Makers of conveyors and mixers need a slow, strong drive that turns a corner, so that the motor lies along the machine and not across it. They want a right-angle worm gear speed reducer that takes a standard flange motor and bolts to a flat bed. It runs all day, indoors and in dust, and is serviced by plant fitters. Some machines need the slow shaft on the motor's left, others on its right; both must come from the same stock of parts.

The maker is a gearbox firm. It turns, mills on up to five axes, hobs, broaches, grinds round work, and cuts and bends sheet. It has no thread grinder and no hobs for worm wheels. It buys castings, forgings, heat treatment, pressings, mouldings, die-cut parts and standard parts.

| Item | Target or limit |
|---|---|
| Yearly volume | 1,500 |
| Speed | 1,750 rpm in, 30:1 |
| Motor | NEMA 182TC, 2.0 kW used, up to 45 kg, hung from the reducer |
| Motor flange | pilot 215.9 mm, four 1/2 in screws on 184.15 mm |
| Motor shaft | 28.575 mm, 66.5 mm long, 6.35 mm key |
| Output torque, steady | at least 230 N m |
| Customer's hub | 50.8 mm bore, 12.7 mm square key |
| Free output shaft | at least 100 mm |
| Chain pull at the hub's middle, any direction | 7 kN |
| Output axis above the bed | at most 140 mm |
| Length along the motor's axis, without motor | at most 370 mm |
| Foot bolts | 1/2 in, on 143 x 242 mm |
| Mass without motor | at most 60 kg |
| Bearing life at full load | at least 20,000 h |
| Oil temperature, 25 °C room | at most 95 °C |
| Works cost | about 650 euros |

The designer's answer:

**What the motor and the chain ask**

2.0 kW at 1,750 rpm is 11 N m. Thirty to one would give 330 N m without loss. Worm gears lose a good part of that, so I need at least 70% efficiency to reach 230 N m.

For the ratio I can take one thread and 30 teeth, or two threads and 60 teeth. On the same wheel both have the same lead, so the efficiency is the same, but the 60 teeth would be half as thick. I take one thread. With centres 107.95 mm apart, the wheel's pitch circle is 171.45 mm and the worm's 44.45 mm. The lead is π × 171.45 / 30 = 17.95 mm and the lead angle 7.3°. With a friction angle of about 1.9°, efficiency is tan 7.3° / tan 9.2° = 79%, so I expect 260 N m and design for that.

The tooth force is 260 / 0.0857 = 3.0 kN, which is also the worm's thrust, in either direction. The flanks push the shafts apart with 3.0 × tan 20° = 1.1 kN. For the chain I allow 8 kN, at the middle of the output keyway, 162 mm from the wheel's centre.

**Worm above, motor shaft inside it**

With the worm below the wheel, the motor's 228.6 mm flange must still clear the bed. That puts the output axis at 114 + 108 = 222 mm, against a limit of 140. So the worm goes on top, and the output axis comes to 124 mm.

A coupling between motor and worm is the usual choice, and it forgives misalignment. But the 66.5 mm motor shaft would then have to end in front of the input seal. The seal now sits 15 mm behind the motor's face, so the unit would grow by over 51 mm, to 385 mm, before the worm's own shaft end has any length. The limit is 370. I make the front of the worm a hollow quill, bored 28.6 mm, which the motor shaft enters.

The quill also settles the bearings. The motor already carries the front end, and a third bearing there would fight it. A single taper bearing at each end would be about 218 mm from its partner, and a shaft 20 K hotter than the case grows 0.05 mm over that length, which is the whole end play. Two 30208 taper bearings at the rear take thrust both ways, and the shaft grows freely towards the motor. The price is about 0.8 kN on the motor's shaft. Without a motor, a 41.8 mm bore in the adaptor catches the 41.3 mm quill.

**A case that opens on both sides**

A case split at the output axis would cut through the bearing bores. I keep the housing whole, with a 186 mm opening on each side for the 182 mm wheel. The two covers are alike: one takes the output seal, the other a pressed plug. One pattern serves 3,000 covers a year, which helps the cost, and the slow shaft can go in either way round for the other hand.

The covers are 209 mm square and reach to 4.5 mm above the housing's foot. Cast feet wide enough for the customer's bolts would stand in front of the cover joints. A separate 15 mm steel plate does the job, held by four M12 countersunk screws from below. If the chain pulls straight up, the case tips on its far edge and the two worst screws take 9 kN each, or 107 MPa. Even in class 8.8 a countersunk M12 may carry 39 kN.

Housing, covers, adaptor and cap are grey iron, sand cast, which suits 1,500 a year and these cored shapes. The housing's walls are 8 mm. Walls twice as thick would add about 5 kg and use up most of the mass allowance. Bores that must line up are cut from one side in one clamping.

**The gears, with the machines we have**

The flanks slide at 4.1 m/s, so I want hard steel on bronze. A carburised worm distorts in the quench and needs its thread ground afterwards, which we can't do. I take 31CrMoV9, finish the flanks first and nitride; that needs no quench. Then the bearing seat and quill are ground and the flanks polished.

The wheel is CuSn12 in one piece. An iron centre would save about 2.5 kg of bronze but add a casting and a fitted joint. The rim is hollowed to wrap the worm. With no hob for such teeth, we mill them on five axes and polish them. That is slow, and it is the operation to watch in the cost. A tooth is 8.6 mm thick at the pitch line and 30 mm wide, so one tooth alone sees 3,033 / (8.6 × 30) = 12 MPa in shear. Contact pressure I put at about 300 MPa, still to be tested.

**The slow shaft**

The shaft is C45, turned from bar and ground on its seats. It runs in two 30211 taper bearings whose load centres lie 55 mm either side of the wheel's middle. The chain's moment at the near one is 8 × 107 = 856 N m, which gives 52 MPa in the 55 mm seat. The 50.8 mm extension sees the same where it begins. Even a notch factor of 3 at the sharp corners makes that 156 MPa, against about 220 MPa that C45 bears in rotating bending at this size. The near bearing carries 8 × 217 / 110 = 15.8 kN, or about 17 kN with the tooth forces.

End play is set under the covers and the rear cap by packs of polyester leaves, 0.2 and 0.05 mm thick, cut on a steel-rule die and laid with sealant. Moving leaves from one cover to the other centres the wheel.

**Oil, air and heat**

The level plug holds the oil 88 mm above the output axis. The worm dips 9 mm, and a channel under the input bearings joins the cap's space to the sump. The case breathes through a high port, and a bent sheet shield keeps flung oil away from it. The fast seal is fluororubber, the slow one nitrile.

The loss is 2.02 − 1.59 kW, or 430 W. The outside is roughly 0.3 m². With the case 65 K above the room and the oil 5 K hotter still, that needs 22 W/m²K. Still air gives less than that; I depend on the motor's fan and on heat passing into the bed.

Bearings, seals, lock nut, keys, screws, plugs and vent fittings are bought.

**Order of assembly**

Base and vent shield go on first. The worm, with its cones, washer and nut, enters from the rear through the inner cup and the 62 mm bore, with 2.2 mm to spare a side at the tightest. Outer cup, pack and cap follow. The wheel overlaps the worm's thread, so the slow shaft goes in tilted and swings under it. Then come the covers with their cups and packs, a check of end play and, with the quill held on its axis, of tooth contact, the adaptor, the seals, the bore plug and the fittings.

**Check against the brief**

- Ratio: met, 30:1 exactly.
- Motor and its flange: met; recess 215.95 mm, four 13.5 mm holes on 184.15 mm. With the motor's 45 kg taken 200 mm in front of its face, the worst adaptor screw carries about 0.6 kN, against a proof load of 29 kN. The motor shaft ends 7.5 mm short of the quill's floor.
- Torque of 230 N m: 260 expected; efficiency to be tested.
- Hub and free shaft: met, 50.8 mm with a 12.7 mm key, 116 mm free, or 112 mm for a sprocket so large that it must stay clear of the vent fittings.
- Chain pull of 7 kN: met by calculation at 8 kN in shaft and bearings, and in the base screws for an upward pull. A level pull along the motor's axis twists the case on its base with 8 × 162 = 1,300 N m; with the push itself, the worst screw's share is 4.6 kN, which at a friction of 0.15 asks 31 kN of clamping. That is too near the screw's 39 kN to count on, so two dowels, not yet in the model, must go between housing and base.
- Output axis: met, 124 mm.
- Length: met, 333.5 mm.
- Foot bolts: met, 14 mm holes on 143 x 242 mm.
- Mass: about 53 kg estimated, to be weighed.
- Bearing life: met on catalogue ratings. Output, about 90 kN against 17: 74,000 h. Input, about 60 kN against 5.1: 35,000 h.
- Oil temperature: to be tested, and the least certain target. Still air alone misses it, so the housing needs cooling ribs or a fan unless the heat taken by the motor's fan and the bed is worked out and makes up the rest.
- Both hands from one stock: met.
- Dust: not shown. The seals have a single lip and the breather no filter; dust lips and a filter must be specified.
- Service: met for oil and seals. The three plugs open from outside, and both seals come out with the case shut, the fast one once the motor is off, the slow one once the customer's hub and the key are off.
- Cost: not costed; castings, bought parts and machine hours must be added up against the 650 euros before release. The common cover, the one-piece wheel and the worm without thread grinding serve it; the five-axis teeth work against it.

Two limits remain. The motor's bearing is part of the worm's support, so a worn motor spoils the tooth contact. The buyer must ask the motor's maker whether its shaft and bearing take the 0.8 kN for 20,000 h; that answer is still open. And at a lead angle of 7.3° the gears may creep back under vibration, so the reducer is no brake. Once they move, a friction angle of 1.9° won't stop them, and the load on a climbing conveyor could run back onto someone. Such a machine must have a motor with a spring-applied brake. With no help from friction the full load asks 260 / 30 = 8.7 N m of it; I call for at least 13 N m, half as much again. The brake is part of the customer's motor and counts in its 45 kg. The nameplate and the manual must say that the reducer doesn't hold a load, and name the brake and its torque; the plate is still blank in the model, and the manual has yet to be written.

design.py (build123d, millimetres) builds the pieces and their assembly, and ends with product, the parts list, where each made piece names the folder of its shop programs. Its other words: bodies: what moves as one, the first standing still; joins: how the copies of a body hold; joints: a tree, each at 0 in the pose drawn; couples: gears, screws, belts and cables; order: each copy with the way it comes from, and how far; show: about six seconds of the product at work; stands: false if it is held, hung or bolted down; mounted: what a wall, door or bench holds; yearly: how many are made in a year; spec: the ratings, loads, sizes and flows of such a product; turn: leaves its place by turning; fills: oil, gas, sand, potting or vacuum in a vessel, not drawn. Part 1 of 2:

FILE: design.py
"""Worm gear speed reducer, 30:1, with a quill input for a NEMA 182TC motor and a left-hand output."""
import math

from build123d import *


INCH = 25.4
UP = (Align.CENTER, Align.CENTER, Align.MIN)
DOWN = (Align.CENTER, Align.CENTER, Align.MAX)

# Gear set: one right-hand start and a wheel that wraps it
CENTRES = 4.25 * INCH
TEETH, FLANK, BACKLASH, TIP_ROOM = 30, 20, 0.35, 1.2
CROWN = 0.06  # off each flank at the wheel's sides: the teeth bear in their middle, and oil can enter
WHEEL_PITCH_R = 6.75 * INCH / 2
WORM_PITCH_R = CENTRES - WHEEL_PITCH_R
LEAD = 2 * math.pi * WHEEL_PITCH_R / TEETH
WORM_D, WORM_ROOT_D, WORM_L, WORM_TURNS = 57.5, 34.5, 76, 7
SWEPT_R = (WORM_D + TIP_ROOM) / 2

# Threads as (major diameter, pitch)
UNC_3_8 = (3 / 8 * INCH, INCH / 16)
UNC_7_16 = (7 / 16 * INCH, INCH / 14)
M5, M12 = (5, 0.8), (12, 1.75)
PIPE = (13.16, INCH / 19)
NUT_THREAD = (35, 1.5)

# Fasteners; screws, plugs and fittings go in with locking sealant, which isn't listed
SCREW_AF, SCREW_HEAD_H, SCREW_CLEAR = 14.3, 6, 10.5
SHORT_SCREW_L, LONG_SCREW_L = INCH, 1.5 * INCH
COVER_HOLE, END_HOLE, BASE_HOLE = (17.5, 20), (20, 25), (24, 28)  # tapped and drilled depths
SPOT_D, SPOT_DEPTH = 20, 1.5
BASE_SCREW_L, BASE_SCREW_HEAD_D = 35, 26.88  # ISO 10642
PIN_D, PIN_L, PIN_HOLE_DEPTH = 3, 5, 6
PLUG_L, PLUG_SOCKET, PLUG_PROUD = 10, 7, 1

# Castings
STOCK = 2.5  # on faces that are machined
DRAFT = 1
POCKET_DRAFT = 3
RIB_R, CAST_R, BLEND_R, ROOM_R = 3, 4, 5, 6
SPIGOT_L, SPIGOT_PLAY, COVER_PLAY, LEAD_IN = 5, 0.04, 0.1, 0.5

# Under covers and cap lies a pack of hard polyester leaves, laid with a film of sealant. Leaves are added or left out
# to set the end play and to centre the wheel; this is the pack for nominal sizes
THICK_LEAF, THIN_LEAF = 0.2, 0.05
PACK = (THICK_LEAF, THIN_LEAF, THIN_LEAF, THICK_LEAF)
GASKET_T = sum(PACK)  # also of the paper gasket under the adaptor

# Base
BASE_W, BASE_L, BASE_T, BASE_CORNER_R = 178, 267, 15, 2
FOOT_HOLES, FOOT_HOLE_D = (143, 242), 14
BASE_SCREWS = (72, 172)
BASE_CLEAR, BASE_SINK_D = 13.5, 28

# Housing, about the wheel's centre
SIDE_X = 56.5
CASE_Y, NOSE_Y, TOP_Y = 108, 133, 105
FOOT_Z, TOP_Z, NOSE_HALF = -109, 176, 57
EDGE_R, CORNER_R, NOSE_R = 8, 10, 12
WALL = 8
BLOCK_Y, BLOCK_SLOPE_Z = 80, (42, 62)  # inner faces of the worm's bearing blocks
LUG_X, LUG_D = 32, 22  # lugs behind the cover screws
FOOT_LUG = (24, 74, -74)  # inner corner of the lugs over the base screws
OPENING_D = 186
WORM_BORE_D, CUP_SEAT_Y, CUP_LEAD_IN = 62, 84, 1
OIL_WAY_D, OIL_WAY_DROP = 20, 35  # a round channel under the input cups, from the sump to the cap
END_CIRCLE = (4 * INCH, 4, 45)  # screws of adaptor and cap
FILL_Z, DRAIN_Z = 157, -90
LEVEL_Y, LEVEL_Z, LEVEL_DEPTH = -118, 94, 36  # at this port's sill the oil covers the lowest rollers and wets worm and quill
PORT_L, PORT_BOSS_D = 14, 26  # thread of the ports, in bosses inside the walls
AXIS_Z = BASE_T - FOOT_Z
WORM_Z = AXIS_Z + CENTRES

# Taper roller bearings 30208 and 30211 (ISO 355)
IN_BEARING = dict(bore=40, od=80, width=19.75, cone=18, cup=16, roller=9.4, rollers=17, angle=13.856, lean=11.992, apex=-131.026, reach=144.387)
OUT_BEARING = dict(bore=55, od=100, width=22.75, cone=21, cup=18, roller=10.6, rollers=20, angle=14.931, lean=13.149, apex=-154.252, reach=170.338)
BEARING_R, BEARING_GRIP, CUP_GRIP = 1.5, 0.025, 0.04
IN_CAGE_D, COLLAR_D = 70, 48  # abutments of the 30208's cup and cone, clear of its cage
IN_SPACER_D, IN_SPACER_L, RING_EDGE = 79.7, 5, 0.4
IN_CUP_Y = CUP_SEAT_Y + IN_SPACER_L
IN_PAIR_L = 2 * IN_BEARING["width"]
IN_CONE_SET = IN_BEARING["width"] - IN_BEARING["cone"]  # from the cup's back to the cone's small end
END_PLAY = 0.05  # of both shafts, cold
NUT_D, NUT_FACE_D, NUT_L = 52, 47, 12
WASHER_BORE, WASHER_L = 35.2, 6  # keeps the nut off the outer cage

# Lip seals as (shaft, bore, width)
IN_SEAL = (1.625 * INCH, 2.5 * INCH, 8)
OUT_SEAL = (2 * INCH, 2.625 * INCH, 8)
BORE_LEAD, SHAFT_LEAD = (0.7, 1.2), (1.75, 4.5)  # their lead-ins, radial and axial

# Output covers, from their joint faces
COVER_W, COVER_T, COVER_R, COVER_EDGE_R = 209, 11.5, 14, 2.5
COVER_CIRCLE = (8.125 * INCH, 8, 22.5)  # diameter, screws, first angle
BOSS_W, BOSS_R, BOSS_TOP = 115, 18, 35
BOSS_FOOT_W, BOSS_FOOT_R, BOSS_LEDGE = 122, 14, (-2, -9)  # the boss widens below its middle
COVER_HUB_D, COVER_HUB_Z, DISH_R, DISH_Z = 116, -14, 84, 2  # inside of the cover
OUT_CUP_Z, CAGE_ROOM = 20, (90, 4)
COVER_X = SIDE_X + GASKET_T
BORE_PLUG_D, BORE_PLUG_T, BORE_PLUG_H, BORE_PLUG_R = OUT_SEAL[1] + 0.1, 1.5, 9, 3  # driven in with sealant

# Motor adaptor for NEMA 182TC, from its seat on the housing
FLANGE_D, PILOT_D, PILOT_DEPTH = 9 * INCH, 215.95, 5
MOTOR_CIRCLE, MOTOR_HOLE_D = 7.25 * INCH, 13.5
MOTOR_Z, FLANGE_BACK_Z = 35.5, 24
BELL_MOUTH_R, BELL_FLOOR_R, BELL_FLOOR_Z, BELL_BLEND = 78, 52, 8, 7
BELL_BACK_R, SEAT_R = 79, 58
HUB_D, HUB_Z, RIB_W, RIB_END_R = 73, 20.5, 25, 61.5
SAG_BORE_D = 41.8  # carries the quill while no motor is fitted
OIL_HOLES, OIL_HOLE_D = (26, 4), 5  # radius and count; they let oil past that bore to the seal's lip and back
END_Y = NOSE_Y + GASKET_T

# Rear cap
CAP_W, CAP_T, CAP_R = 102, 10, 15
CAP_DOME_D, CAP_DOME_Z, CAP_ROOM_D, CAP_ROOM_Z = 74, 26, 60, 18
CAP_NOTCH_W, CAP_NOTCH_Z = 12, -0.5  # whichever way the cap goes on, a notch in its spigot meets the oil channel
CAP_SPIGOT_L = END_Y - IN_CUP_Y - IN_PAIR_L - END_PLAY

# Worm shaft, from the worm's middle towards the motor
QUILL_END, QUILL_D = 159, IN_SEAL[0]
QUILL_BORE, QUILL_KEY, QUILL_LEAD_IN = 28.6, INCH / 4, 1.5  # for the 1 1/8 in keyed shaft of the motor
QUILL_DEPTH, QUILL_RELIEF = 64, (35, 6)
QUILL_START, NECK_D, NECK_END, WORM_RAMP = 86, 34, 74, 12
COLLAR_Z = -84
SHOULDER_Z = -IN_CUP_Y - IN_CONE_SET
WASHER_Z = -IN_CUP_Y - IN_PAIR_L + IN_CONE_SET
NUT_Z, SEAT_Z = WASHER_Z - WASHER_L, WASHER_Z + 1
NUT_RELIEF, SEAT_RELIEF = (32.5, 3), (39.4, 3)  # diameter and width
RELIEFS = [(NUT_RELIEF, NUT_Z + 2), (SEAT_RELIEF, SHOULDER_Z)]
TAIL_Z = -147

# Wheel and output shaft
WHEEL_D, WHEEL_FACE = 182, 30
THROAT_R = WORM_ROOT_D / 2 + TIP_ROOM
WHEEL_RIM_R, WHEEL_WEB, WHEEL_HUB_D, WHEEL_HUB_L = 63, 16, 86, 56
WHEEL_BORE, WHEEL_GRIP, WHEEL_LEAD = 2.25 * INCH, 0.05, 4
KEY, WHEEL_KEY_L, OUT_KEY_L = INCH / 2, 2 * INCH, 3 * INCH
KEY_GRIP, KEY_PLAY, KEY_ROOM = 0.02, 0.03, 0.13
OUT_D, OUT_END, OUT_KEYWAY_L, CENTRE_DEPTH = OUT_SEAL[0], 208, 92, 5
OUT_CUP_X = COVER_X + OUT_CUP_Z
OUT_SPACER_D, OUT_SPACER_BORE, OUT_COLLAR_D = 68, 55.2, 64
OUT_SPACER_L = OUT_CUP_X - END_PLAY / 2 - OUT_BEARING["width"] - WHEEL_HUB_L / 2
KEY_TURN = 3 * 360 / TEETH

# Nameplate, vent and its shield
PLATE_W, PLATE_L, PLATE_T, PLATE_R = 102, 192, 0.5, 3
PLATE_PINS, PLATE_HOLE_D = (92, 180), 3.4
ELBOW_MALE, ELBOW_FEMALE, ELBOW_D, ELBOW_BEND, PIPE_BORE, PIPE_IN = 36, 21, 22, 12, 9, 9
NIPPLE_L = 1.5 * INCH
BREATHER_AF, BREATHER_L = 17, 16
SHIELD_T, SHIELD_L, SHIELD_BEND_R, SHIELD_CORNER_R = 1, 80, 1, 3
SHIELD_FOOT, SHIELD_WEB, SHIELD_LIP = (-9, 12), 22, (14, 45)  # foot's ends from its screws, web's height, lip's length and angle
SHIELD_X, SHIELD_SCREWS, SHIELD_HOLE_D = -21, 50, 5.5
SHIELD_SCREW_L, SHIELD_SCREW_HEAD_D = 8, 8.5  # ISO 4762


def tan(degrees):
    return math.tan(math.radians(degrees))


def key_seat(d, key):
    """From the axis to the middle of a square inch key, which lies half in the shaft at its sides."""
    return math.sqrt(d * d - key * key) / 2


def keyway_top(bore, key):
    """From the axis to the top of a hub's keyway (ANSI B17.1)."""
    return key_seat(bore, key) + key / 2 + KEY_ROOM


def outline(points):
    """A closed face in the active sketch; a point's third number rounds that corner."""
    with BuildSketch() as face:
        Polygon(*[p[:2] for p in points], align=None)
        for u, v, r in (p for p in points if len(p) == 3):
            fillet(face.vertices().sort_by_distance((u, v, 0))[0], r)
    return face.sketch


def turned(points):
    """The solid that a (radius, z) outline sweeps about Z."""
    with BuildPart() as body:
        with BuildSketch(Plane.XZ):
            add(outline(points))
        revolve(axis=Axis.Z)
    return body.part


def corners(width, length):
    return [(x * width / 2, y * length / 2) for x, y in ((-1, -1), (1, -1), (1, 1), (-1, 1))]


def both_ends(points):
    return points + [(-p[0], *p[1:]) for p in reversed(points)]


def drilled(d, depth):
    """A blind hole along -Z with the drill's point."""
    return turned([(0, 0), (d / 2, 0), (d / 2, -depth), (0, -depth - d / 2 * tan(20))])


def tap_drill(thread):
    return round(thread[0] - thread[1], 1)


def tapped(thread, depth, drill_depth):
    with BuildPart() as hole:
        add(drilled(tap_drill(thread), drill_depth))
        Cylinder(thread[0] / 2, depth, align=DOWN)
    return hole.part


# Faces of the housing, each with Z pointing out of it
SIDES = [Plane((s * SIDE_X, 0, 0), x_dir=(0, s, 0), z_dir=(s, 0, 0)) for s in (1, -1)]
FRONT, REAR = [Plane((0, s * NOSE_Y, CENTRES), x_dir=(-s, 0, 0), z_dir=(0, s, 0)) for s in (-1, 1)]
FILL_PORT, VENT_PORT = [Plane((s * SIDE_X, 0, FILL_Z), x_dir=(0, 0, -1), z_dir=(s, 0, 0)) for s in (1, -1)]
DRAIN_PORT = Plane((0, -CASE_Y, DRAIN_Z), z_dir=(0, -1, 0))
LEVEL_PORT = Plane((-SIDE_X, LEVEL_Y, LEVEL_Z), z_dir=(-1, 0, 0))
ROOF = Plane((SHIELD_X, 0, TOP_Z - WALL + SHIELD_X * tan(DRAFT)), x_dir=(-1, 0, -tan(DRAFT)), z_dir=(tan(DRAFT), 0, -1))
UNDERSIDE = Plane((0, 0, FOOT_Z), x_dir=(1, 0, 0), z_dir=(0, 0, -1))
COVER_SCREWS, END_SCREWS = [[(p.position.X, p.position.Y) for p in PolarLocations(d / 2, n, first)] for d, n, first in (COVER_CIRCLE, END_CIRCLE)]


def housing_outside():
    """The casting's outer form with its stock, parted at x = 0."""
    extra = STOCK + SIDE_X * tan(DRAFT)
    low, high = CENTRES - NOSE_HALF, CENTRES + NOSE_HALF
    side = both_ends([(CASE_Y, FOOT_Z - extra, CORNER_R), (CASE_Y, low, CAST_R), (NOSE_Y + extra, low, NOSE_R),
                      (NOSE_Y + extra, high, NOSE_R), (TOP_Y, high, CAST_R), (TOP_Y, TOP_Z + extra, CORNER_R)])
    with BuildPart() as body:
        with BuildSketch(Plane.YZ):
            add(outline(side))
        extrude(amount=SIDE_X + STOCK, taper=DRAFT)
        fillet(body.faces().sort_by(Axis.X)[-1].edges(), EDGE_R)
        mirror(about=Plane.YZ)
    return body.part


def housing_lugs():
    """Lugs behind the cover screws, over the base screws and behind the high port on one side."""
    with BuildPart() as lugs:
        with BuildSketch(Plane.YZ.offset(LUG_X)):
            for y, z in COVER_SCREWS:
                if z > abs(y):
                    with Locations((y, z)):
                        Circle(LUG_D / 2)
                else:  # a lug beside a wall runs into it
                    out = (math.copysign(LUG_D / 2, y), 0) if abs(y) > abs(z) else (0, -LUG_D / 2)
                    with Locations((y + out[0], z + out[1])):
                        SlotCenterPoint((0, 0), out, LUG_D)
        extrude(amount=SIDE_X - LUG_X, taper=-DRAFT)
        with BuildSketch(Plane.YZ.offset(FOOT_LUG[0])):
            with Locations((-CASE_Y, FOOT_Z), (CASE_Y, FOOT_Z)):
                RectangleRounded(2 * (CASE_Y - FOOT_LUG[1]), 2 * (FOOT_LUG[2] - FOOT_Z), ROOM_R)
        extrude(amount=SIDE_X - FOOT_LUG[0], taper=-DRAFT)
        with BuildSketch(Plane.YZ.offset(SIDE_X - PORT_L)):
            with Locations((0, FILL_Z + PORT_BOSS_D / 2)):
                SlotCenterPoint((0, 0), (0, PORT_BOSS_D / 2), PORT_BOSS_D)
        extrude(amount=PORT_L, taper=-DRAFT)
    return lugs.part


def housing_room():
    """The cored oil room."""
    inner, floor, roof = CASE_Y - WALL, FOOT_Z + WALL, TOP_Z - WALL
    side = both_ends([(inner, floor, ROOM_R), (inner, BLOCK_SLOPE_Z[0], ROOM_R), (BLOCK_Y, BLOCK_SLOPE_Z[1], ROOM_R), (BLOCK_Y, roof, ROOM_R)])
    with BuildPart() as room:
        with BuildSketch(Plane.YZ):
            add(outline(side))
        extrude(amount=SIDE_X - WALL, taper=DRAFT)
        fillet(room.faces().sort_by(Axis.X)[-1].edges(), CAST_R)
        add(housing_lugs(), mode=Mode.SUBTRACT)
        fillet(room.edges(Select.NEW), RIB_R)
        mirror(about=Plane.YZ)
        with Locations(DRAIN_PORT):
            Cone(PORT_BOSS_D / 2, PORT_BOSS_D / 2 + 1, PORT_L, align=DOWN, mode=Mode.SUBTRACT)
        fillet(room.edges(Select.NEW), RIB_R)
    return room.part


def make_housing():
    cup = IN_BEARING["od"] / 2
    with BuildPart() as housing:
        add(housing_outside())
        with Locations((0, 0, FOOT_Z)):
            Box(2 * SIDE_X, 2 * NOSE_Y, TOP_Z - FOOT_Z, align=UP, mode=Mode.INTERSECT)
        add(housing_room(), mode=Mode.SUBTRACT)
        Cylinder(OPENING_D / 2, 2 * SIDE_X, rotation=(0, 90, 0), mode=Mode.SUBTRACT)
        with Locations(REAR):
            Cylinder(WORM_BORE_D / 2, 2 * NOSE_Y, align=DOWN, mode=Mode.SUBTRACT)
            CounterSinkHole(cup, cup + CUP_LEAD_IN, NOSE_Y - CUP_SEAT_Y, counter_sink_angle=90)
        with BuildSketch(REAR):
            with Locations((0, -OIL_WAY_DROP / 2)):
                SlotCenterToCenter(OIL_WAY_DROP, OIL_WAY_D, rotation=90)
        extrude(amount=-NOSE_Y, mode=Mode.SUBTRACT)
        with Locations(*SIDES), Locations(*COVER_SCREWS):
            add(tapped(UNC_3_8, *COVER_HOLE), mode=Mode.SUBTRACT)
        with Locations(FRONT, REAR), Locations(*END_SCREWS):
            add(tapped(UNC_3_8, *END_HOLE), mode=Mode.SUBTRACT)
        with Locations(UNDERSIDE), GridLocations(*BASE_SCREWS, 2, 2):
            add(tapped(M12, *BASE_HOLE), mode=Mode.SUBTRACT)
        with Locations(FILL_PORT, VENT_PORT, DRAIN_PORT):
            Cylinder(PIPE[0] / 2, PORT_L + RIB_R, align=DOWN, mode=Mode.SUBTRACT)
        with Locations(LEVEL_PORT):
            add(tapped(PIPE, PORT_L, LEVEL_DEPTH), mode=Mode.SUBTRACT)
        with Locations(ROOF), GridLocations(0, SHIELD_SCREWS, 1, 2):
            Cylinder(M5[0] / 2, 2 * WALL, align=DOWN, mode=Mode.SUBTRACT)
        with Locations((0, 0, TOP_Z)), GridLocations(*PLATE_PINS, 2, 2):
            add(drilled(PIN_D, PIN_HOLE_DEPTH), mode=Mode.SUBTRACT)
    return housing.part


def make_base():
    with BuildPart() as base:
        with BuildSketch():
            RectangleRounded(BASE_W, BASE_L, BASE_CORNER_R)
            with GridLocations(*FOOT_HOLES, 2, 2):
                Circle(FOOT_HOLE_D / 2, mode=Mode.SUBTRACT)
        extrude(amount=BASE_T)
        with Locations(Plane.XY.rotated((180, 0, 0))), GridLocations(*BASE_SCREWS, 2, 2):
            CounterSinkHole(BASE_CLEAR / 2, BASE_SINK_D / 2, counter_sink_angle=90)
    return base.part


def cover_casting():
    """Plate, bearing boss and spigot with their stock, parted at the back of the plate."""
    back, end, ring_r, hub = -SPIGOT_L - STOCK, COVER_HUB_Z - STOCK, OPENING_D / 2 + STOCK, COVER_HUB_D / 2 + STOCK
    cup, seal, top = OUT_BEARING["od"] / 2 - STOCK, OUT_SEAL[1] / 2 - STOCK, BOSS_TOP + STOCK
    boss = both_ends([(BOSS_FOOT_W / 2, -BOSS_W / 2, BOSS_FOOT_R), (BOSS_FOOT_W / 2, BOSS_LEDGE[1], ROOM_R),
                      (BOSS_W / 2, BOSS_LEDGE[0], EDGE_R), (BOSS_W / 2, BOSS_W / 2, BOSS_R)])
    inner_side = [(0, end), (hub, end), (hub + 1, back), (ring_r, back), (ring_r + 0.5, -STOCK, RIB_R),
                  (ring_r + BLEND_R, -STOCK), (ring_r + BLEND_R, 0), (0, 0)]
    dish = [(hub + 1, back), (hub + 2, DISH_Z, CAST_R), (DISH_R - 1, DISH_Z, CAST_R), (DISH_R, back)]
    bores = [(0, end), (cup, end), (cup - 1, OUT_CUP_Z - STOCK, CAST_R), (seal, OUT_CUP_Z - STOCK), (seal - 1, top), (0, top)]
    with BuildPart() as cover:
        with BuildSketch(Plane.XY.offset(-STOCK)):
            RectangleRounded(COVER_W, COVER_W, COVER_R)
        extrude(amount=COVER_T + STOCK, taper=DRAFT)
        fillet(cover.faces().sort_by(Axis.Z)[-1].edges(), COVER_EDGE_R)
        with BuildSketch(Plane.XY.offset(COVER_T)):
            add(outline(boss))
        extrude(amount=top - COVER_T, taper=DRAFT)
        fillet(cover.faces().filter_by(Plane.XY).sort_by(Axis.Z)[1].inner_wires()[0].edges(), BLEND_R)
        add(turned(inner_side))
        add(turned(dish), mode=Mode.SUBTRACT)
        add(turned(bores), mode=Mode.SUBTRACT)
    return cover.part


def spigot(bore, length, play=SPIGOT_PLAY):
    """The (radius, z) of a spigot from its end to its joint face at z = 0."""
    r = (bore - play) / 2
    return [(r - 1, -length), (r, 1 - length), (r, 0)]


def cover_bores():
    """The (radius, z) of bearing seat, room for the cage and seal bore."""
    cup, seal, cage, step = (OUT_BEARING["od"] - CUP_GRIP) / 2, OUT_SEAL[1] / 2, CAGE_ROOM[0] / 2, OUT_CUP_Z + CAGE_ROOM[1]
    return [(cup + 1, COVER_HUB_Z), (cup, COVER_HUB_Z + 1), (cup, OUT_CUP_Z), (cage, OUT_CUP_Z), (cage, step), (seal, step)]


def cover_hub():
    r = COVER_HUB_D / 2
    return [(r - 1, COVER_HUB_Z), (r, COVER_HUB_Z + 1), (r, -SPIGOT_L)]


def make_output_cover():
    """Serves both sides: one takes the output seal, the other the bore plug."""
    seal = OUT_SEAL[1] / 2
    machined = [*cover_hub(), *spigot(OPENING_D, SPIGOT_L, COVER_PLAY), (COVER_W, 0), (COVER_W, BOSS_TOP),
                (seal + BORE_LEAD[0], BOSS_TOP), (seal, BOSS_TOP - BORE_LEAD[1]), *reversed(cover_bores())]
    with BuildPart() as cover:
        add(cover_casting())
        add(turned(machined), mode=Mode.INTERSECT)
        with Locations((0, 0, COVER_T)), Locations(*COVER_SCREWS):
            CounterBoreHole(SCREW_CLEAR / 2, SPOT_D / 2, SPOT_DEPTH)
    return cover.part


def adaptor_casting():
    """The bell with its hub and four ribs, with stock."""
    rim, face, back, nose = FLANGE_D / 2 + STOCK, MOTOR_Z + STOCK, -SPIGOT_L - STOCK, WORM_BORE_D / 2 + STOCK
    top, hub, flange = face + PILOT_DEPTH, HUB_Z + STOCK, FLANGE_BACK_Z - STOCK
    recess, seal, bore = [d / 2 - STOCK for d in (PILOT_D, IN_SEAL[1], SAG_BORE_D)]
    mouth = BELL_MOUTH_R + STOCK * (BELL_MOUTH_R - BELL_FLOOR_R) / (MOTOR_Z - BELL_FLOOR_Z)
    outside = [(bore, back), (nose, back), (nose + 0.5, -STOCK, RIB_R), (SEAT_R, -STOCK), (SEAT_R + 0.5, STOCK, CAST_R),
               (BELL_BACK_R - STOCK, flange, BLEND_R), (rim, flange), (rim + 0.5, top)]
    inside = [(recess, top), (recess - 0.5, face, RIB_R), (mouth, face), (BELL_FLOOR_R, BELL_FLOOR_Z, BELL_BLEND),
              (HUB_D / 2 + 0.7, BELL_FLOOR_Z, RIB_R), (HUB_D / 2, hub), (seal, hub),
              (seal - 0.5, hub - IN_SEAL[2], RIB_R), (bore + 1, hub - IN_SEAL[2])]
    with BuildPart() as bell:
        add(turned(outside + inside))
        with BuildSketch(Plane.XY.offset(hub)):
            with PolarLocations(HUB_D / 2 - CAST_R, 4, 45):
                Rectangle(BELL_MOUTH_R - HUB_D / 2, RIB_W, align=(Align.MIN, Align.CENTER))
        ribs = extrude(amount=BELL_FLOOR_Z - hub, taper=-POCKET_DRAFT, mode=Mode.PRIVATE)
        add(ribs & turned([(HUB_D / 2 - 1, 0), (SEAT_R - WALL, 0), (BELL_BACK_R - WALL, hub), (HUB_D / 2 - 1, hub)]))
        fillet(bell.edges(Select.NEW).filter_by_position(Axis.Z, 0, HUB_Z), RIB_R)
    return bell.part


def adaptor_bores():
    """The (radius, z) of the motor's recess, the ribs' face, the seal's bore and the bore round the quill."""
    top, pilot, seal, floor = MOTOR_Z + PILOT_DEPTH, PILOT_D / 2, IN_SEAL[1] / 2, HUB_Z - IN_SEAL[2] - 1
    return [(pilot + LEAD_IN, top), (pilot, top - LEAD_IN), (pilot, MOTOR_Z), (RIB_END_R, MOTOR_Z), (RIB_END_R, HUB_Z),
            (seal + BORE_LEAD[0], HUB_Z), (seal, HUB_Z - BORE_LEAD[1]), (seal, floor), (SAG_BORE_D / 2, floor), (SAG_BORE_D / 2, -SPIGOT_L)]


def make_motor_adaptor():
    """Takes a NEMA 182TC face: 8 1/2 in pilot, four 1/2 in screws on 7 1/4 in."""
    rim, top = FLANGE_D / 2, MOTOR_Z + PILOT_DEPTH
    machined = [*spigot(WORM_BORE_D, SPIGOT_L), (BELL_BACK_R, 0), (BELL_BACK_R, FLANGE_BACK_Z), (rim - LEAD_IN, FLANGE_BACK_Z),
                (rim, FLANGE_BACK_Z + LEAD_IN), (rim, top - LEAD_IN), (rim - LEAD_IN, top), *adaptor_bores()]
    with BuildPart() as adaptor:
        add(adaptor_casting())
        add(turned(machined), mode=Mode.INTERSECT)
        with Locations((0, 0, MOTOR_Z)):
            with PolarLocations(MOTOR_CIRCLE / 2, 4, 45):
                Hole(MOTOR_HOLE_D / 2)
            with PolarLocations(MOTOR_CIRCLE / 2, 2):  # for jacking screws
                Hole(UNC_7_16[0] / 2)
        with Locations(*END_SCREWS):
            Hole(SCREW_CLEAR / 2)
        with PolarLocations(*OIL_HOLES):
            Hole(OIL_HOLE_D / 2)
    return adaptor.part


def cap_casting():
    """Flange, dome and spigot with their stock, parted at the back of the flange."""
    back, face, ring_r, dome = -CAP_SPIGOT_L - STOCK, CAP_T + STOCK, IN_BEARING["od"] / 2 + STOCK, CAP_DOME_D / 2 + STOCK
    with BuildPart() as cap:
        with BuildSketch(Plane.XY.offset(-STOCK)):
            RectangleRounded(CAP_W, CAP_W, CAP_R)
        extrude(amount=face + STOCK, taper=DRAFT)
        add(turned([(0, back), (ring_r, back), (ring_r + 0.5, -STOCK, RIB_R), (ring_r + BLEND_R, -STOCK), (ring_r + BLEND_R, face),
                    (dome + 0.5, face, RIB_R), (dome, CAP_DOME_Z + STOCK), (0, CAP_DOME_Z + STOCK)]))
        add(turned([(0, back), (CAP_ROOM_D / 2, back), (CAP_ROOM_D / 2 - 1, CAP_ROOM_Z, CAST_R), (0, CAP_ROOM_Z)]), mode=Mode.SUBTRACT)
    return cap.part


def cap_dome():
    r = CAP_DOME_D / 2
    return [(r - 1.5, CAP_DOME_Z), (r, CAP_DOME_Z - 1.5), (r, CAP_T)]


def make_rear_cap():
    machined = [(0, 0), (IN_CAGE_D / 2, 0), (IN_CAGE_D / 2, -CAP_SPIGOT_L), *spigot(IN_BEARING["od"], CAP_SPIGOT_L),
                (CAP_W, 0), (CAP_W, CAP_T), *reversed(cap_dome()), (0, CAP_DOME_Z)]
    with BuildPart() as cap:
        add(cap_casting())
        add(turned(machined), mode=Mode.INTERSECT)
        with Locations(*END_SCREWS):
            Hole(SCREW_CLEAR / 2)
        with Locations((0, 0, CAP_NOTCH_Z)), PolarLocations(IN_CAGE_D / 2, 4):
            Box(CAP_ROOM_D / 2, CAP_NOTCH_W, CAP_SPIGOT_L, align=DOWN, mode=Mode.SUBTRACT)
    return cap.part


def worm_outline():
    """The shaft's (radius, z) from the nut's end to the quill's mouth."""
    nut, seat, neck, quill = NUT_THREAD[0] / 2, (IN_BEARING["bore"] + BEARING_GRIP) / 2, NECK_D / 2, QUILL_D / 2
    return [(nut - 1.5, TAIL_Z), (nut, TAIL_Z + 1.5), (nut, SEAT_Z), (seat - 1, SEAT_Z), (seat, SEAT_Z + 2), (seat, SHOULDER_Z),
            (COLLAR_D / 2, SHOULDER_Z), (COLLAR_D / 2, COLLAR_Z), (neck, -NECK_END), (neck, -WORM_L / 2 - WORM_RAMP), (WORM_D / 2, -WORM_L / 2),
            (WORM_D / 2, WORM_L / 2), (neck, WORM_L / 2 + WORM_RAMP), (neck, NECK_END),
            (quill, QUILL_START), (quill, QUILL_END - SHAFT_LEAD[1]), (quill - SHAFT_LEAD[0], QUILL_END)]


def groove_width(r):
    return LEAD / 2 + 2 * (r - WORM_PITCH_R) * tan(FLANK)


def make_worm_shaft():
    """The quill takes the motor's 1 1/8 in shaft and its 1/4 in key."""
    root, over, bore, floor = WORM_ROOT_D / 2, WORM_D / 2 + 1, QUILL_BORE / 2, QUILL_END - QUILL_DEPTH
    run_out = floor + QUILL_RELIEF[1]
    socket = [(bore + QUILL_LEAD_IN, QUILL_END), (bore, QUILL_END - QUILL_LEAD_IN), (bore, run_out),
              (QUILL_RELIEF[0] / 2, run_out), (QUILL_RELIEF[0] / 2, floor), (0, floor)]
    with BuildPart() as groove:  # one turn; with no thread grinder the flanks are finished first and nitrided, which needs no quench
        with BuildSketch(Plane.XZ):
            Polygon(*[(r, side * groove_width(r) / 2) for r, side in ((root, -1), (over, -1), (over, 1), (root, 1))], align=None)
        sweep(path=Edge.make_helix(LEAD, LEAD, WORM_PITCH_R), is_frenet=True)
    with BuildPart() as worm:
        add(turned([(0, TAIL_Z), *worm_outline(), *socket]))
        for (d, width), z in RELIEFS:
            add(turned([(d / 2, z - width), (WORM_D, z - width), (WORM_D, z), (d / 2, z)]), mode=Mode.SUBTRACT)
        for turn in range(-WORM_TURNS // 2, WORM_TURNS // 2):
            with Locations((0, 0, (turn + 0.5) * LEAD)):
                add(groove.part, mode=Mode.SUBTRACT)
        with Locations((0, 0, run_out)):
            Box(keyway_top(QUILL_BORE, QUILL_KEY), QUILL_KEY + KEY_PLAY, QUILL_DEPTH, align=(Align.MIN, Align.CENTER, Align.MIN), mode=Mode.SUBTRACT)
    return worm.part


def wheel_casting():
    """Hub, web and rim with their stock, parted in the middle."""
    bore, hub, rim, lean = WHEEL_BORE / 2 - STOCK, WHEEL_HUB_D / 2 + STOCK, WHEEL_D / 2 + STOCK, tan(POCKET_DRAFT)
    high, low, web = WHEEL_HUB_L / 2 + STOCK, WHEEL_FACE / 2 + STOCK, WHEEL_WEB / 2
    side = [(bore, high), (hub, high), (hub + (high - web) * lean, web, BLEND_R),
            (WHEEL_RIM_R, web, BLEND_R), (WHEEL_RIM_R + (low - web) * lean, low), (rim, low)]
    return turned([(bore - high * lean, 0), *side, (rim + low * lean, 0), *[(p[0], -p[1], *p[2:]) for p in reversed(side)]])


def wheel_side():
    """The turned (radius, z) of one side, from the hub's edge to the rim."""
    hub, rim, high, low = WHEEL_HUB_D / 2, WHEEL_D / 2, WHEEL_HUB_L / 2, WHEEL_FACE / 2
    return [(hub - 1, high), (hub, high - 1), (hub, low), (rim - 2, low), (rim, low - 2)]


def gap_edge(r, z, side):
    """The point at radius r and height z up to which the worm's thread sweeps as it turns the wheel."""
    reach = math.acos((CENTRES - math.sqrt(SWEPT_R ** 2 - z * z)) / r)
    angles = []
    for a in (reach * k / 50 for k in range(-50, 51)):
        depth = CENTRES - r * math.cos(a)
        thread = LEAD - groove_width(math.hypot(depth, z)) + BACKLASH + 2 * CROWN * (2 * z / WHEEL_FACE) ** 2
        flank = LEAD * math.atan2(z, depth) / (2 * math.pi) + side * thread / 2
        angles.append(a - (r * math.sin(a) - flank) / WHEEL_PITCH_R)
    angle = max(angles) if side > 0 else min(angles)
    return Vector(r * math.cos(angle), r * math.sin(angle), z)


def tooth_gap():
    """The gap beside the tooth on +X, lofted across the wheel."""
    sections = []
    for z in ((WHEEL_FACE / 2 + 1) * k / 4 for k in range(-4, 5)):
        low, over = CENTRES - math.sqrt(SWEPT_R ** 2 - z * z) + TIP_ROOM / 2, WHEEL_D / 2 + 1
        left, right = [[gap_edge(low + (over - low) * (k / 6) ** 1.3, z, side) for k in range(7)] for side in (1, -1)]
        root = (left[0] + right[0]) / 2 - Vector(1.5 * TIP_ROOM, 0, 0)
        with BuildLine() as gap:
            Spline(*reversed(left), root, *right)
            Line(right[-1], left[-1])
        sections.append(gap.wire())
    return Solid.make_loft(sections).rotate(Axis.Z, 180 / TEETH)


def make_worm_wheel():
    side = [(WHEEL_BORE / 2, WHEEL_HUB_L / 2 - LEAD_IN), (WHEEL_BORE / 2 + LEAD_IN, WHEEL_HUB_L / 2), *wheel_side()]
    with BuildPart() as wheel:
        add(wheel_casting())
        add(turned(side + [(r, -z) for r, z in reversed(side)]), mode=Mode.INTERSECT)
        Torus(CENTRES, THROAT_R, mode=Mode.SUBTRACT)  # the rim is hollowed round the worm
        with PolarLocations(0, TEETH):  # milled on five axes, as the shop's hob cuts no hollow teeth
            add(tooth_gap(), mode=Mode.SUBTRACT)
        Box(keyway_top(WHEEL_BORE, KEY), KEY + KEY_PLAY, WHEEL_HUB_L, align=(Align.MIN, Align.CENTER, Align.CENTER), mode=Mode.SUBTRACT)
    return wheel.part


def shaft_outline():
    """The output shaft's (radius, z) from its blind end; the wheel is pressed up to the collar."""
    seat, hub, collar, out = [d / 2 for d in (OUT_BEARING["bore"] + BEARING_GRIP, WHEEL_BORE + WHEEL_GRIP, OUT_COLLAR_D, OUT_D)]
    half, cone = WHEEL_HUB_L / 2, WHEEL_HUB_L / 2 + OUT_SPACER_L
    return [(seat - 1, -OUT_CUP_X), (seat, 1 - OUT_CUP_X), (seat, -half), (hub, WHEEL_LEAD - half), (hub, half),
            (collar, half), (collar, cone), (seat, cone), (seat, OUT_CUP_X - 1), (out, OUT_CUP_X + 2),
            (out, OUT_END - SHAFT_LEAD[1]), (out - SHAFT_LEAD[0], OUT_END)]


def make_output_shaft():
    """The extension takes a 2 in hub on a 1/2 in square key (ANSI B17.1)."""
    centre = CENTRE_DEPTH * tan(30)  # it is ground between these centre holes
    with BuildPart() as shaft:
        add(turned([(0, CENTRE_DEPTH - OUT_CUP_X), (centre, -OUT_CUP_X), *shaft_outline(), (centre, OUT_END), (0, OUT_END - CENTRE_DEPTH)]))
        for d, z, length in ((WHEEL_BORE, 0, WHEEL_KEY_L), (OUT_D, OUT_END, 2 * OUT_KEYWAY_L)):
            with BuildSketch(Plane.YZ.offset(key_seat(d, KEY) - KEY / 2)):
                with Locations((0, z)):
                    SlotOverall(length, KEY - KEY_GRIP, rotation=90)
            extrude(amount=KEY, mode=Mode.SUBTRACT)
    return shaft.part


def ring(outer, bore, length):
    with BuildPart() as spacer:
        Cylinder(outer / 2, length, align=UP)
        Hole(bore / 2)
        chamfer(spacer.edges().filter_by(GeomType.CIRCLE), RING_EDGE)
    return spacer.part


def make_output_spacer():
    return ring(OUT_SPACER_D, OUT_SPACER_BORE, OUT_SPACER_L)


def make_input_spacer():
    return ring(IN_SPACER_D, IN_CAGE_D, IN_SPACER_L)


def make_nut_washer():
    return ring(COLLAR_D, WASHER_BORE, WASHER_L)


def gasket(width, corner, bore, screws, thickness):
    with BuildPart() as sheet:
        with BuildSketch():
            RectangleRounded(width, width, corner)
            Circle(bore / 2, mode=Mode.SUBTRACT)
            with Locations(*screws):
                Circle(SCREW_CLEAR / 2, mode=Mode.SUBTRACT)
        extrude(amount=thickness)
    return sheet.part


COVER_GASKET = (COVER_W, COVER_R, OPENING_D + 0.5, COVER_SCREWS)
CAP_GASKET = (CAP_W, CAP_R, IN_BEARING["od"] + 0.5, END_SCREWS)
END_GASKET = (CAP_W, CAP_R, WORM_BORE_D + 0.5, END_SCREWS)


def make_cover_gasket():
    return gasket(*COVER_GASKET, THICK_LEAF)


def make_cover_shim():
    return gasket(*COVER_GASKET, THIN_LEAF)


def make_cap_gasket():
    return gasket(*CAP_GASKET, THICK_LEAF)


def make_cap_shim():
    return gasket(*CAP_GASKET, THIN_LEAF)


def make_end_gasket():
    return gasket(*END_GASKET, GASKET_T)


def make_bore_plug():
    r, t = BORE_PLUG_D / 2, BORE_PLUG_T
    return turned([(0, 0), (r, 0, BORE_PLUG_R + t), (r, BORE_PLUG_H), (r - t, BORE_PLUG_H), (r - t, t, BORE_PLUG_R), (0, t)])


def make_vent_shield():
    """Screwed under the roof, it hangs between worm and vent; air passes round its ends and oil drips off its lip."""
    (heel, knee), middle = SHIELD_FOOT, SHIELD_T / 2
    lip = Vector(0, SHIELD_LIP[0]).rotate(Axis.Z, -SHIELD_LIP[1])
    with BuildPart() as shield:
        with BuildLine(Plane.XZ) as section:
            FilletPolyline((heel, middle), (knee, middle), (knee, SHIELD_WEB), (knee + lip.X, SHIELD_WEB + lip.Y), radius=SHIELD_BEND_R + middle)
        with BuildSketch(Plane((heel, 0, middle), x_dir=(0, 1, 0), z_dir=(1, 0, 0))):
            Rectangle(SHIELD_L, SHIELD_T)
        sweep(path=section.wire())
        short = shield.edges().filter_by(lambda edge: math.isclose(edge.length, SHIELD_T)).sort_by(Axis.X)
        fillet(short[:2] + short[-2:], SHIELD_CORNER_R)
        with GridLocations(0, SHIELD_SCREWS, 1, 2):
            Hole(SHIELD_HOLE_D / 2)
    return shield.part


def make_nameplate():
    with BuildPart() as plate:
        with BuildSketch():
            RectangleRounded(PLATE_W, PLATE_L, PLATE_R)
            with GridLocations(*PLATE_PINS, 2, 2):
                Circle(PLATE_HOLE_D / 2, mode=Mode.SUBTRACT)
        extrude(amount=PLATE_T)
    return plate.part


# Bought parts


def make_bearing_cup(od, cup, angle, apex, **_):
    return turned([(0.04 - apex * tan(angle), 0), (od / 2, 0, BEARING_R), (od / 2, cup), (0.04 + (cup - apex) * tan(angle), cup)])


def make_bearing_cone(bore, od, width, cone, roller, rollers, angle, lean, apex, reach, **_):
    long, low, high = 0.68 * cone, width - 0.87 * cone, width - 0.19 * cone  # the raceway lies between two ribs
    r_low, r_high = [(z - apex) * tan(2 * lean - angle) + 0.05 for z in (low, high)]
    cage, flare = (bore + od) / 4 + 0.2 * roller, 0.41 * cone * tan(lean)
    with BuildPart() as inner:
        with Locations((0, 0, (low + high) / 2)):
            Cone(cage - flare, cage + flare, 0.82 * cone)
            Cone(cage - flare - 0.12 * roller, cage + flare - 0.12 * roller, 0.82 * cone, mode=Mode.SUBTRACT)
        with PolarLocations(0, rollers), Locations(Pos(0, 0, apex) * Rot(0, lean, 0) * Pos(0, 0, reach)):
            Cone((reach - long / 2) * tan(angle - lean), (reach + long / 2) * tan(angle - lean), long)
        add(turned([(bore / 2, width - cone), (r_low + 0.12 * roller, width - cone), (r_low + 0.12 * roller, low), (r_low, low), (r_high, high),
                    (r_high + 0.35 * roller, high), (r_high + 0.35 * roller, width), (bore / 2, width, BEARING_R)]))
    return inner.part


def make_seal(shaft, bore, width):
    """The air side lies on z = 0; steel case, lip and garter spring are one rubber body"""
    r, h = shaft / 2, (bore - shaft) / 2
    case = [(0.95, 0), (1, 0.1), (1, 0.9), (0.93, 1), (0.76, 1), (0.72, 0.95), (0.72, 0.28)]
    lip = [(0.3, 0.28), (0.25, 0.42), (0.3, 0.56), (0.4, 0.62), (0.4, 0.72), (0.3, 0.95), (0.23, 0.95), (0, 0.72), (0.205, 0.28), (0.22, 0)]
    return turned([(r + a * h, b * width) for a, b in case] + [(r + a * width, b * width) for a, b in lip])


def make_lock_nut():
    """The radial screws that lock it are left off"""
    with BuildPart() as nut:
        Cylinder(NUT_D / 2, NUT_L, align=UP)
        chamfer(nut.edges().group_by(Axis.Z)[0], (NUT_D - NUT_FACE_D) / 2)
        Hole(NUT_THREAD[0] / 2)
        with PolarLocations(NUT_D / 2, 3, 60):
            Box(4, 5, NUT_L, align=UP, mode=Mode.SUBTRACT)
    return nut.part


def make_hex_screw(length):
    with BuildPart() as screw:
        with BuildSketch():
            RegularPolygon(SCREW_AF / 2, 6, major_radius=False)
        extrude(amount=SCREW_HEAD_H)
        Cone(SCREW_AF / 2 + SCREW_HEAD_H / tan(30), SCREW_AF / 2, SCREW_HEAD_H, align=UP, mode=Mode.INTERSECT)
        Cylinder(UNC_3_8[0] / 2, length, align=DOWN)
        chamfer(screw.edges().group_by(Axis.Z)[0], 0.8)
    return screw.part


def make_base_screw():
    head, shank = BASE_SCREW_HEAD_D / 2, M12[0] / 2
    with BuildPart() as screw:
        add(turned([(0, 0), (head, 0), (shank, shank - head), (shank, -BASE_SCREW_L), (0, -BASE_SCREW_L)]))
        with BuildSketch():
            RegularPolygon(4, 6, major_radius=False)
        extrude(amount=-4.5, mode=Mode.SUBTRACT)
    return screw.part


def make_shield_screw():
    with BuildPart() as screw:
        Cylinder(SHIELD_SCREW_HEAD_D / 2, M5[0], align=UP)
        Cylinder(M5[0] / 2, SHIELD_SCREW_L, align=DOWN)
        with BuildSketch(Plane.XY.offset(M5[0])):
            RegularPolygon(2, 6, major_radius=False)
        extrude(amount=-2.5, mode=Mode.SUBTRACT)
    return screw.part


def make_pipe_plug():
    """Its taper thread, like those of the fittings, is drawn parallel"""
    with BuildPart() as plug:
        Cylinder(PIPE[0] / 2, PLUG_L, align=DOWN)
        chamfer(plug.edges().filter_by(GeomType.CIRCLE), 0.8)
        with BuildSketch():
            RegularPolygon(PLUG_SOCKET / 2, 6, major_radius=False)
        extrude(amount=-PLUG_L / 2, mode=Mode.SUBTRACT)
    return plug.part


def make_key(length):
    with BuildPart() as key:
        with BuildSketch(Plane.YZ):
            SlotOverall(length, KEY, rotation=90)
        extrude(amount=KEY / 2, both=True)
        chamfer(key.faces().filter_by(Plane.YZ).edges(), 0.5)
    return key.part


def make_drive_pin():
    with BuildPart() as pin:
        Cylinder(PIN_D / 2, PIN_L, align=DOWN)
        add(turned([(0, 0), (2.6, 0), (2.6, 1.8, 1.7), (0, 1.8)]))
    return pin.part


def make_vent_elbow():
    """The male end lies on z = 0; the female mouth opens along +X."""
    mouth = Plane((ELBOW_FEMALE, 0, ELBOW_MALE), z_dir=(1, 0, 0))
    with BuildPart() as elbow:
        with BuildLine(Plane.XZ) as way:
            FilletPolyline((0, ELBOW_MALE - ELBOW_FEMALE), (0, ELBOW_MALE), (ELBOW_FEMALE, ELBOW_MALE), radius=ELBOW_BEND)
        with BuildSketch(mouth):
            Circle(ELBOW_D / 2)
            Circle(PIPE_BORE / 2, mode=Mode.SUBTRACT)
        sweep(path=way.wire())
        add(ring(PIPE[0], PIPE_BORE, ELBOW_MALE - ELBOW_FEMALE))
        with Locations(mouth):
            Cylinder(ELBOW_D / 2 + 1, 5, align=DOWN)
            Cylinder(PIPE[0] / 2, PIPE_IN + 2, align=DOWN, mode=Mode.SUBTRACT)
    return elbow.part


def make_vent_nipple():
    return ring(PIPE[0], PIPE_BORE, NIPPLE_L)


def make_breather():
    with BuildPart() as breather:
        with BuildSketch():
            RegularPolygon(BREATHER_AF / 2, 6, major_radius=False, rotation=0)
        extrude(amount=BREATHER_L)
        Hole(1.5)
        Cylinder(PIPE[0] / 2, PIPE_IN + 3, align=UP, mode=Mode.SUBTRACT)
    return breather.part

if __name__ == "__main__":
    case = Pos(0, 0, AXIS_Z)
    near, far, front, rear = [case * face.location for face in (*SIDES, FRONT, REAR)]
    seated, flip = Pos(0, 0, GASKET_T), Rot(180, 0, 0)
    fast = Pos(0, 0, WORM_Z) * Rot(90, 0, 0) * Rot(0, 0, 90)
    slow = case * Rot(KEY_TURN, 0, 0) * Rot(0, -90, 0)
    in_bearings = [fast * Pos(0, 0, -IN_CUP_Y) * flip, fast * Pos(0, 0, -IN_CUP_Y - IN_PAIR_L)]
    out_bearings = [slow * side * Pos(0, 0, -OUT_CUP_X) for side in (Location(), flip)]
    vent = case * VENT_PORT.location * Pos(0, 0, -PIPE_IN)
    nipple = vent * Pos(ELBOW_FEMALE - PIPE_IN, 0, ELBOW_MALE) * Rot(0, 90, 0)
    top = Pos(0, 0, AXIS_Z + TOP_Z)
    cover_heads = [Pos(y, z, COVER_T - SPOT_DEPTH) * Rot(0, 0, 0 if abs(y) < abs(z) else 30) for y, z in COVER_SCREWS]
    thick, thin = [[Pos(0, 0, sum(PACK[:k])) for k, t in enumerate(PACK) if t == leaf] for leaf in (THICK_LEAF, THIN_LEAF)]
    roof = case * ROOF.location

    cover, cover_gasket, cover_shim, cap_gasket, cap_shim = make_output_cover(), make_cover_gasket(), make_cover_shim(), make_cap_gasket(), make_cap_shim()
    in_cup, in_cone, out_cup, out_cone = [make(**size) for size in (IN_BEARING, OUT_BEARING) for make in (make_bearing_cup, make_bearing_cone)]
    short_screw, long_screw, base_screw = make_hex_screw(SHORT_SCREW_L), make_hex_screw(LONG_SCREW_L), make_base_screw()
    plug, pin, shield_screw = make_pipe_plug(), make_drive_pin(), make_shield_screw()

    assembly = Compound(children=[
        case * make_housing(),  # Housing-1
        Location() * make_base(),  # Base-1
        *[Pos(0, 0, (BASE_SINK_D - BASE_SCREW_HEAD_D) / 2) * p * flip * base_screw for p in GridLocations(*BASE_SCREWS, 2, 2)],  # Base screw
        *[side * leaf * cover_gasket for side in (near, far) for leaf in thick],  # Cover gasket
        *[side * leaf * cover_shim for side in (near, far) for leaf in thin],  # Cover shim
        *[side * seated * cover for side in (near, far)],  # Output cover
        *[side * seated * head * short_screw for side in (near, far) for head in cover_heads],  # Cover screw
        front * make_end_gasket(),  # End gasket-1
        front * seated * make_motor_adaptor(),  # Motor adaptor-1
        *[front * seated * Pos(*p, HUB_Z) * Rot(0, 0, 30) * long_screw for p in END_SCREWS],  # Adaptor screw
        *[rear * leaf * cap_gasket for leaf in thick],  # Cap gasket
        *[rear * leaf * cap_shim for leaf in thin],  # Cap shim
        rear * seated * make_rear_cap(),  # Rear cap-1
        *[rear * seated * Pos(*p, CAP_T) * short_screw for p in END_SCREWS],  # Cap screw
        fast * make_worm_shaft(),  # Worm shaft-1
        fast * Pos(0, 0, -IN_CUP_Y) * make_input_spacer(),  # Input spacer-1
        *[place * in_cup for place in in_bearings],  # Input bearing cup
        *[place * in_cone for place in in_bearings],  # Input bearing cone
        fast * Pos(0, 0, NUT_Z) * make_nut_washer(),  # Nut washer-1
        fast * Pos(0, 0, NUT_Z) * flip * make_lock_nut(),  # Lock nut-1
        front * seated * Pos(0, 0, HUB_Z) * flip * make_seal(*IN_SEAL),  # Input seal-1
        slow * make_output_shaft(),  # Output shaft-1
        slow * make_worm_wheel(),  # Worm wheel-1
        slow * Pos(key_seat(WHEEL_BORE, KEY), 0, 0) * make_key(WHEEL_KEY_L),  # Wheel key-1
        slow * Pos(key_seat(OUT_D, KEY), 0, OUT_END - OUT_KEYWAY_L + OUT_KEY_L / 2) * make_key(OUT_KEY_L),  # Output key-1
        slow * flip * Pos(0, 0, WHEEL_HUB_L / 2) * make_output_spacer(),  # Output spacer-1
        *[place * out_cup for place in out_bearings],  # Output bearing cup
        *[place * Pos(0, 0, END_PLAY / 2) * out_cone for place in out_bearings],  # Output bearing cone
        far * seated * Pos(0, 0, BOSS_TOP) * flip * make_seal(*OUT_SEAL),  # Output seal-1
        near * seated * Pos(0, 0, BOSS_TOP - BORE_PLUG_H - 0.5) * make_bore_plug(),  # Bore plug-1
        *[case * port.location * Pos(0, 0, PLUG_PROUD) * plug for port in (FILL_PORT, DRAIN_PORT, LEVEL_PORT)],  # Pipe plug
        roof * make_vent_shield(),  # Vent shield-1
        *[roof * Pos(0, 0, SHIELD_T) * p * shield_screw for p in GridLocations(0, SHIELD_SCREWS, 1, 2)],  # Shield screw
        vent * make_vent_elbow(),  # Vent elbow-1
        nipple * make_vent_nipple(),  # Vent nipple-1
        nipple * Pos(0, 0, NIPPLE_L - PIPE_IN) * make_breather(),  # Breather-1
        top * make_nameplate(),  # Nameplate-1
        *[top * Pos(0, 0, PLATE_T) * p * pin for p in GridLocations(*PLATE_PINS, 2, 2)],  # Drive pin
    ])


def copies(name, first, last):
    return [f"{name}-{k}" for k in range(first, last + 1)]


def thread(size, male, start, end):
    return {"male": male, "d": size[0], "pitch": size[1], "from": start, "to": end}


def hex_screw(inches, length):
    return {"bought": f"hex cap screw 3/8-16 x {inches} in, grade 5", "material": "bolt steel 23MnB4", "finish": PAINT,
            "threads": [thread(UNC_3_8, True, [0, 0, 0], [0, 0, -length])]}


def bearing(name, grams):
    return {"bought": f"taper roller bearing {name}", "material": "bearing steel 100Cr6", "finish": "ground steel", "grams": grams}


def lip_seal(size, rubber, grams):
    return {"bought": f"rotary shaft seal {size} in, steel case, {rubber}", "material": f"rubber {rubber}", "finish": "#b3a784 paint", "grams": grams}


def put(names, way, travel):
    return {"put": names if isinstance(names, list) else [names], "from": way, "travel": travel}


def pack(name, first, way, travel):
    """A step for each leaf of one pack."""
    leaves = [f"{name} {'gasket' if t == THICK_LEAF else 'shim'}-{first + PACK[:k].count(t)}" for k, t in enumerate(PACK)]
    return [put(leaf, way, travel) for leaf in leaves]


PAINT = "#85867a paint"
IN_NAME, OUT_NAME = "30208, 40 x 80 x 19.75", "30211, 55 x 100 x 22.75"
RIGHT, LEFT, BACK, FORE, ABOVE, BELOW = [1, 0, 0], [-1, 0, 0], [0, 1, 0], [0, -1, 0], [0, 0, 1], [0, 0, -1]
KEY_WAY = [0, -math.sin(math.radians(KEY_TURN)), math.cos(math.radians(KEY_TURN))]
VENT_X = PIPE_IN - SIDE_X - ELBOW_MALE
BREATHER_Z = AXIS_Z + FILL_Z - ELBOW_FEMALE - NIPPLE_L - BREATHER_L + 2 * PIPE_IN

product = {
    "name": "Worm gear speed reducer",
    "yearly": 1500,
    "pieces": {
        "Housing": {"folder": "housing", "material": "cast iron", "finish": PAINT},
        "Base": {"folder": "base", "material": "mild steel S235", "finish": PAINT},
        "Output cover": {"folder": "output_cover", "material": "cast iron", "finish": PAINT},
        "Motor adaptor": {"folder": "motor_adaptor", "material": "cast iron", "finish": "#8e887c paint"},
        "Rear cap": {"folder": "rear_cap", "material": "cast iron", "finish": PAINT},
        "Worm shaft": {"folder": "worm_shaft", "material": "nitriding steel 31CrMoV9", "finish": "ground steel"},
        "Worm wheel": {"folder": "worm_wheel", "material": "bronze CuSn12", "finish": "bronze"},
        "Output shaft": {"folder": "output_shaft", "material": "steel C45", "finish": "ground steel"},
        "Output spacer": {"folder": "output_spacer", "material": "mild steel S235", "finish": "bright steel"},
        "Input spacer": {"folder": "input_spacer", "material": "mild steel S235", "finish": "bright steel"},
        "Nut washer": {"folder": "nut_washer", "material": "steel C45", "finish": "bright steel"},
        "Cover gasket": {"folder": "cover_gasket", "material": "PET", "finish": "#3c3a34 plastic"},
        "Cover shim": {"folder": "cover_shim", "material": "PET", "finish": "#3c3a34 plastic"},
        "Cap gasket": {"folder": "cap_gasket", "material": "PET", "finish": "#3c3a34 plastic"},
        "Cap shim": {"folder": "cap_shim", "material": "PET", "finish": "#3c3a34 plastic"},
        "End gasket": {"folder": "end_gasket", "material": "card", "finish": "#3c3a34 card"},  # oil-proof gasket paper
        "Bore plug": {"folder": "bore_plug", "material": "steel DC01", "finish": PAINT},
        "Vent shield": {"folder": "vent_shield", "material": "steel DC01", "finish": "bright steel"},
        "Nameplate": {"folder": "nameplate", "material": "aluminium 5052-H32", "finish": "#98989a anodised aluminium"},
        "Input bearing cup": bearing(IN_NAME, 139),
        "Input bearing cone": bearing(IN_NAME, 281),
        "Output bearing cup": bearing(OUT_NAME, 231),
        "Output bearing cone": bearing(OUT_NAME, 469),
        "Input seal": lip_seal("1 5/8 x 2 1/2 x 5/16", "FKM", 35),
        "Output seal": lip_seal("2 x 2 5/8 x 5/16", "NBR", 40),
        "Lock nut": {"bought": "precision lock nut M35 x 1.5, 52 x 12, radial screws", "material": "alloy steel 42CrMo4",
                     "finish": "blackened steel", "grams": 103, "threads": [thread(NUT_THREAD, False, [0, 0, 0], [0, 0, NUT_L])]},
        "Wheel key": {"bought": "parallel key 1/2 x 1/2 x 2 in, round ends", "material": "steel C45", "finish": "bright steel"},
        "Output key": {"bought": "parallel key 1/2 x 1/2 x 3 in, round ends", "material": "steel C45", "finish": "bright steel"},
        "Cover screw": hex_screw("1", SHORT_SCREW_L),
        "Cap screw": hex_screw("1", SHORT_SCREW_L),
        "Adaptor screw": hex_screw("1 1/2", LONG_SCREW_L),
        "Base screw": {"bought": "ISO10642 M12x35"},
        "Shield screw": {"bought": "ISO4762 M5x8"},
        "Pipe plug": {"bought": "screw plug R 1/4, hexagon socket, DIN 906", "material": "mild steel S235", "finish": "#6f7066 paint",
                      "threads": [thread(PIPE, True, [0, 0, 0], [0, 0, -PLUG_L])]},
        "Vent elbow": {"bought": "street elbow R 1/4, malleable iron", "material": "ductile iron", "finish": "#8a8076 paint",
                       "threads": [thread(PIPE, True, [0, 0, 0], [0, 0, PLUG_L]),
                                   thread(PIPE, False, [ELBOW_FEMALE, 0, ELBOW_MALE], [ELBOW_FEMALE - PIPE_IN - 2, 0, ELBOW_MALE])]},
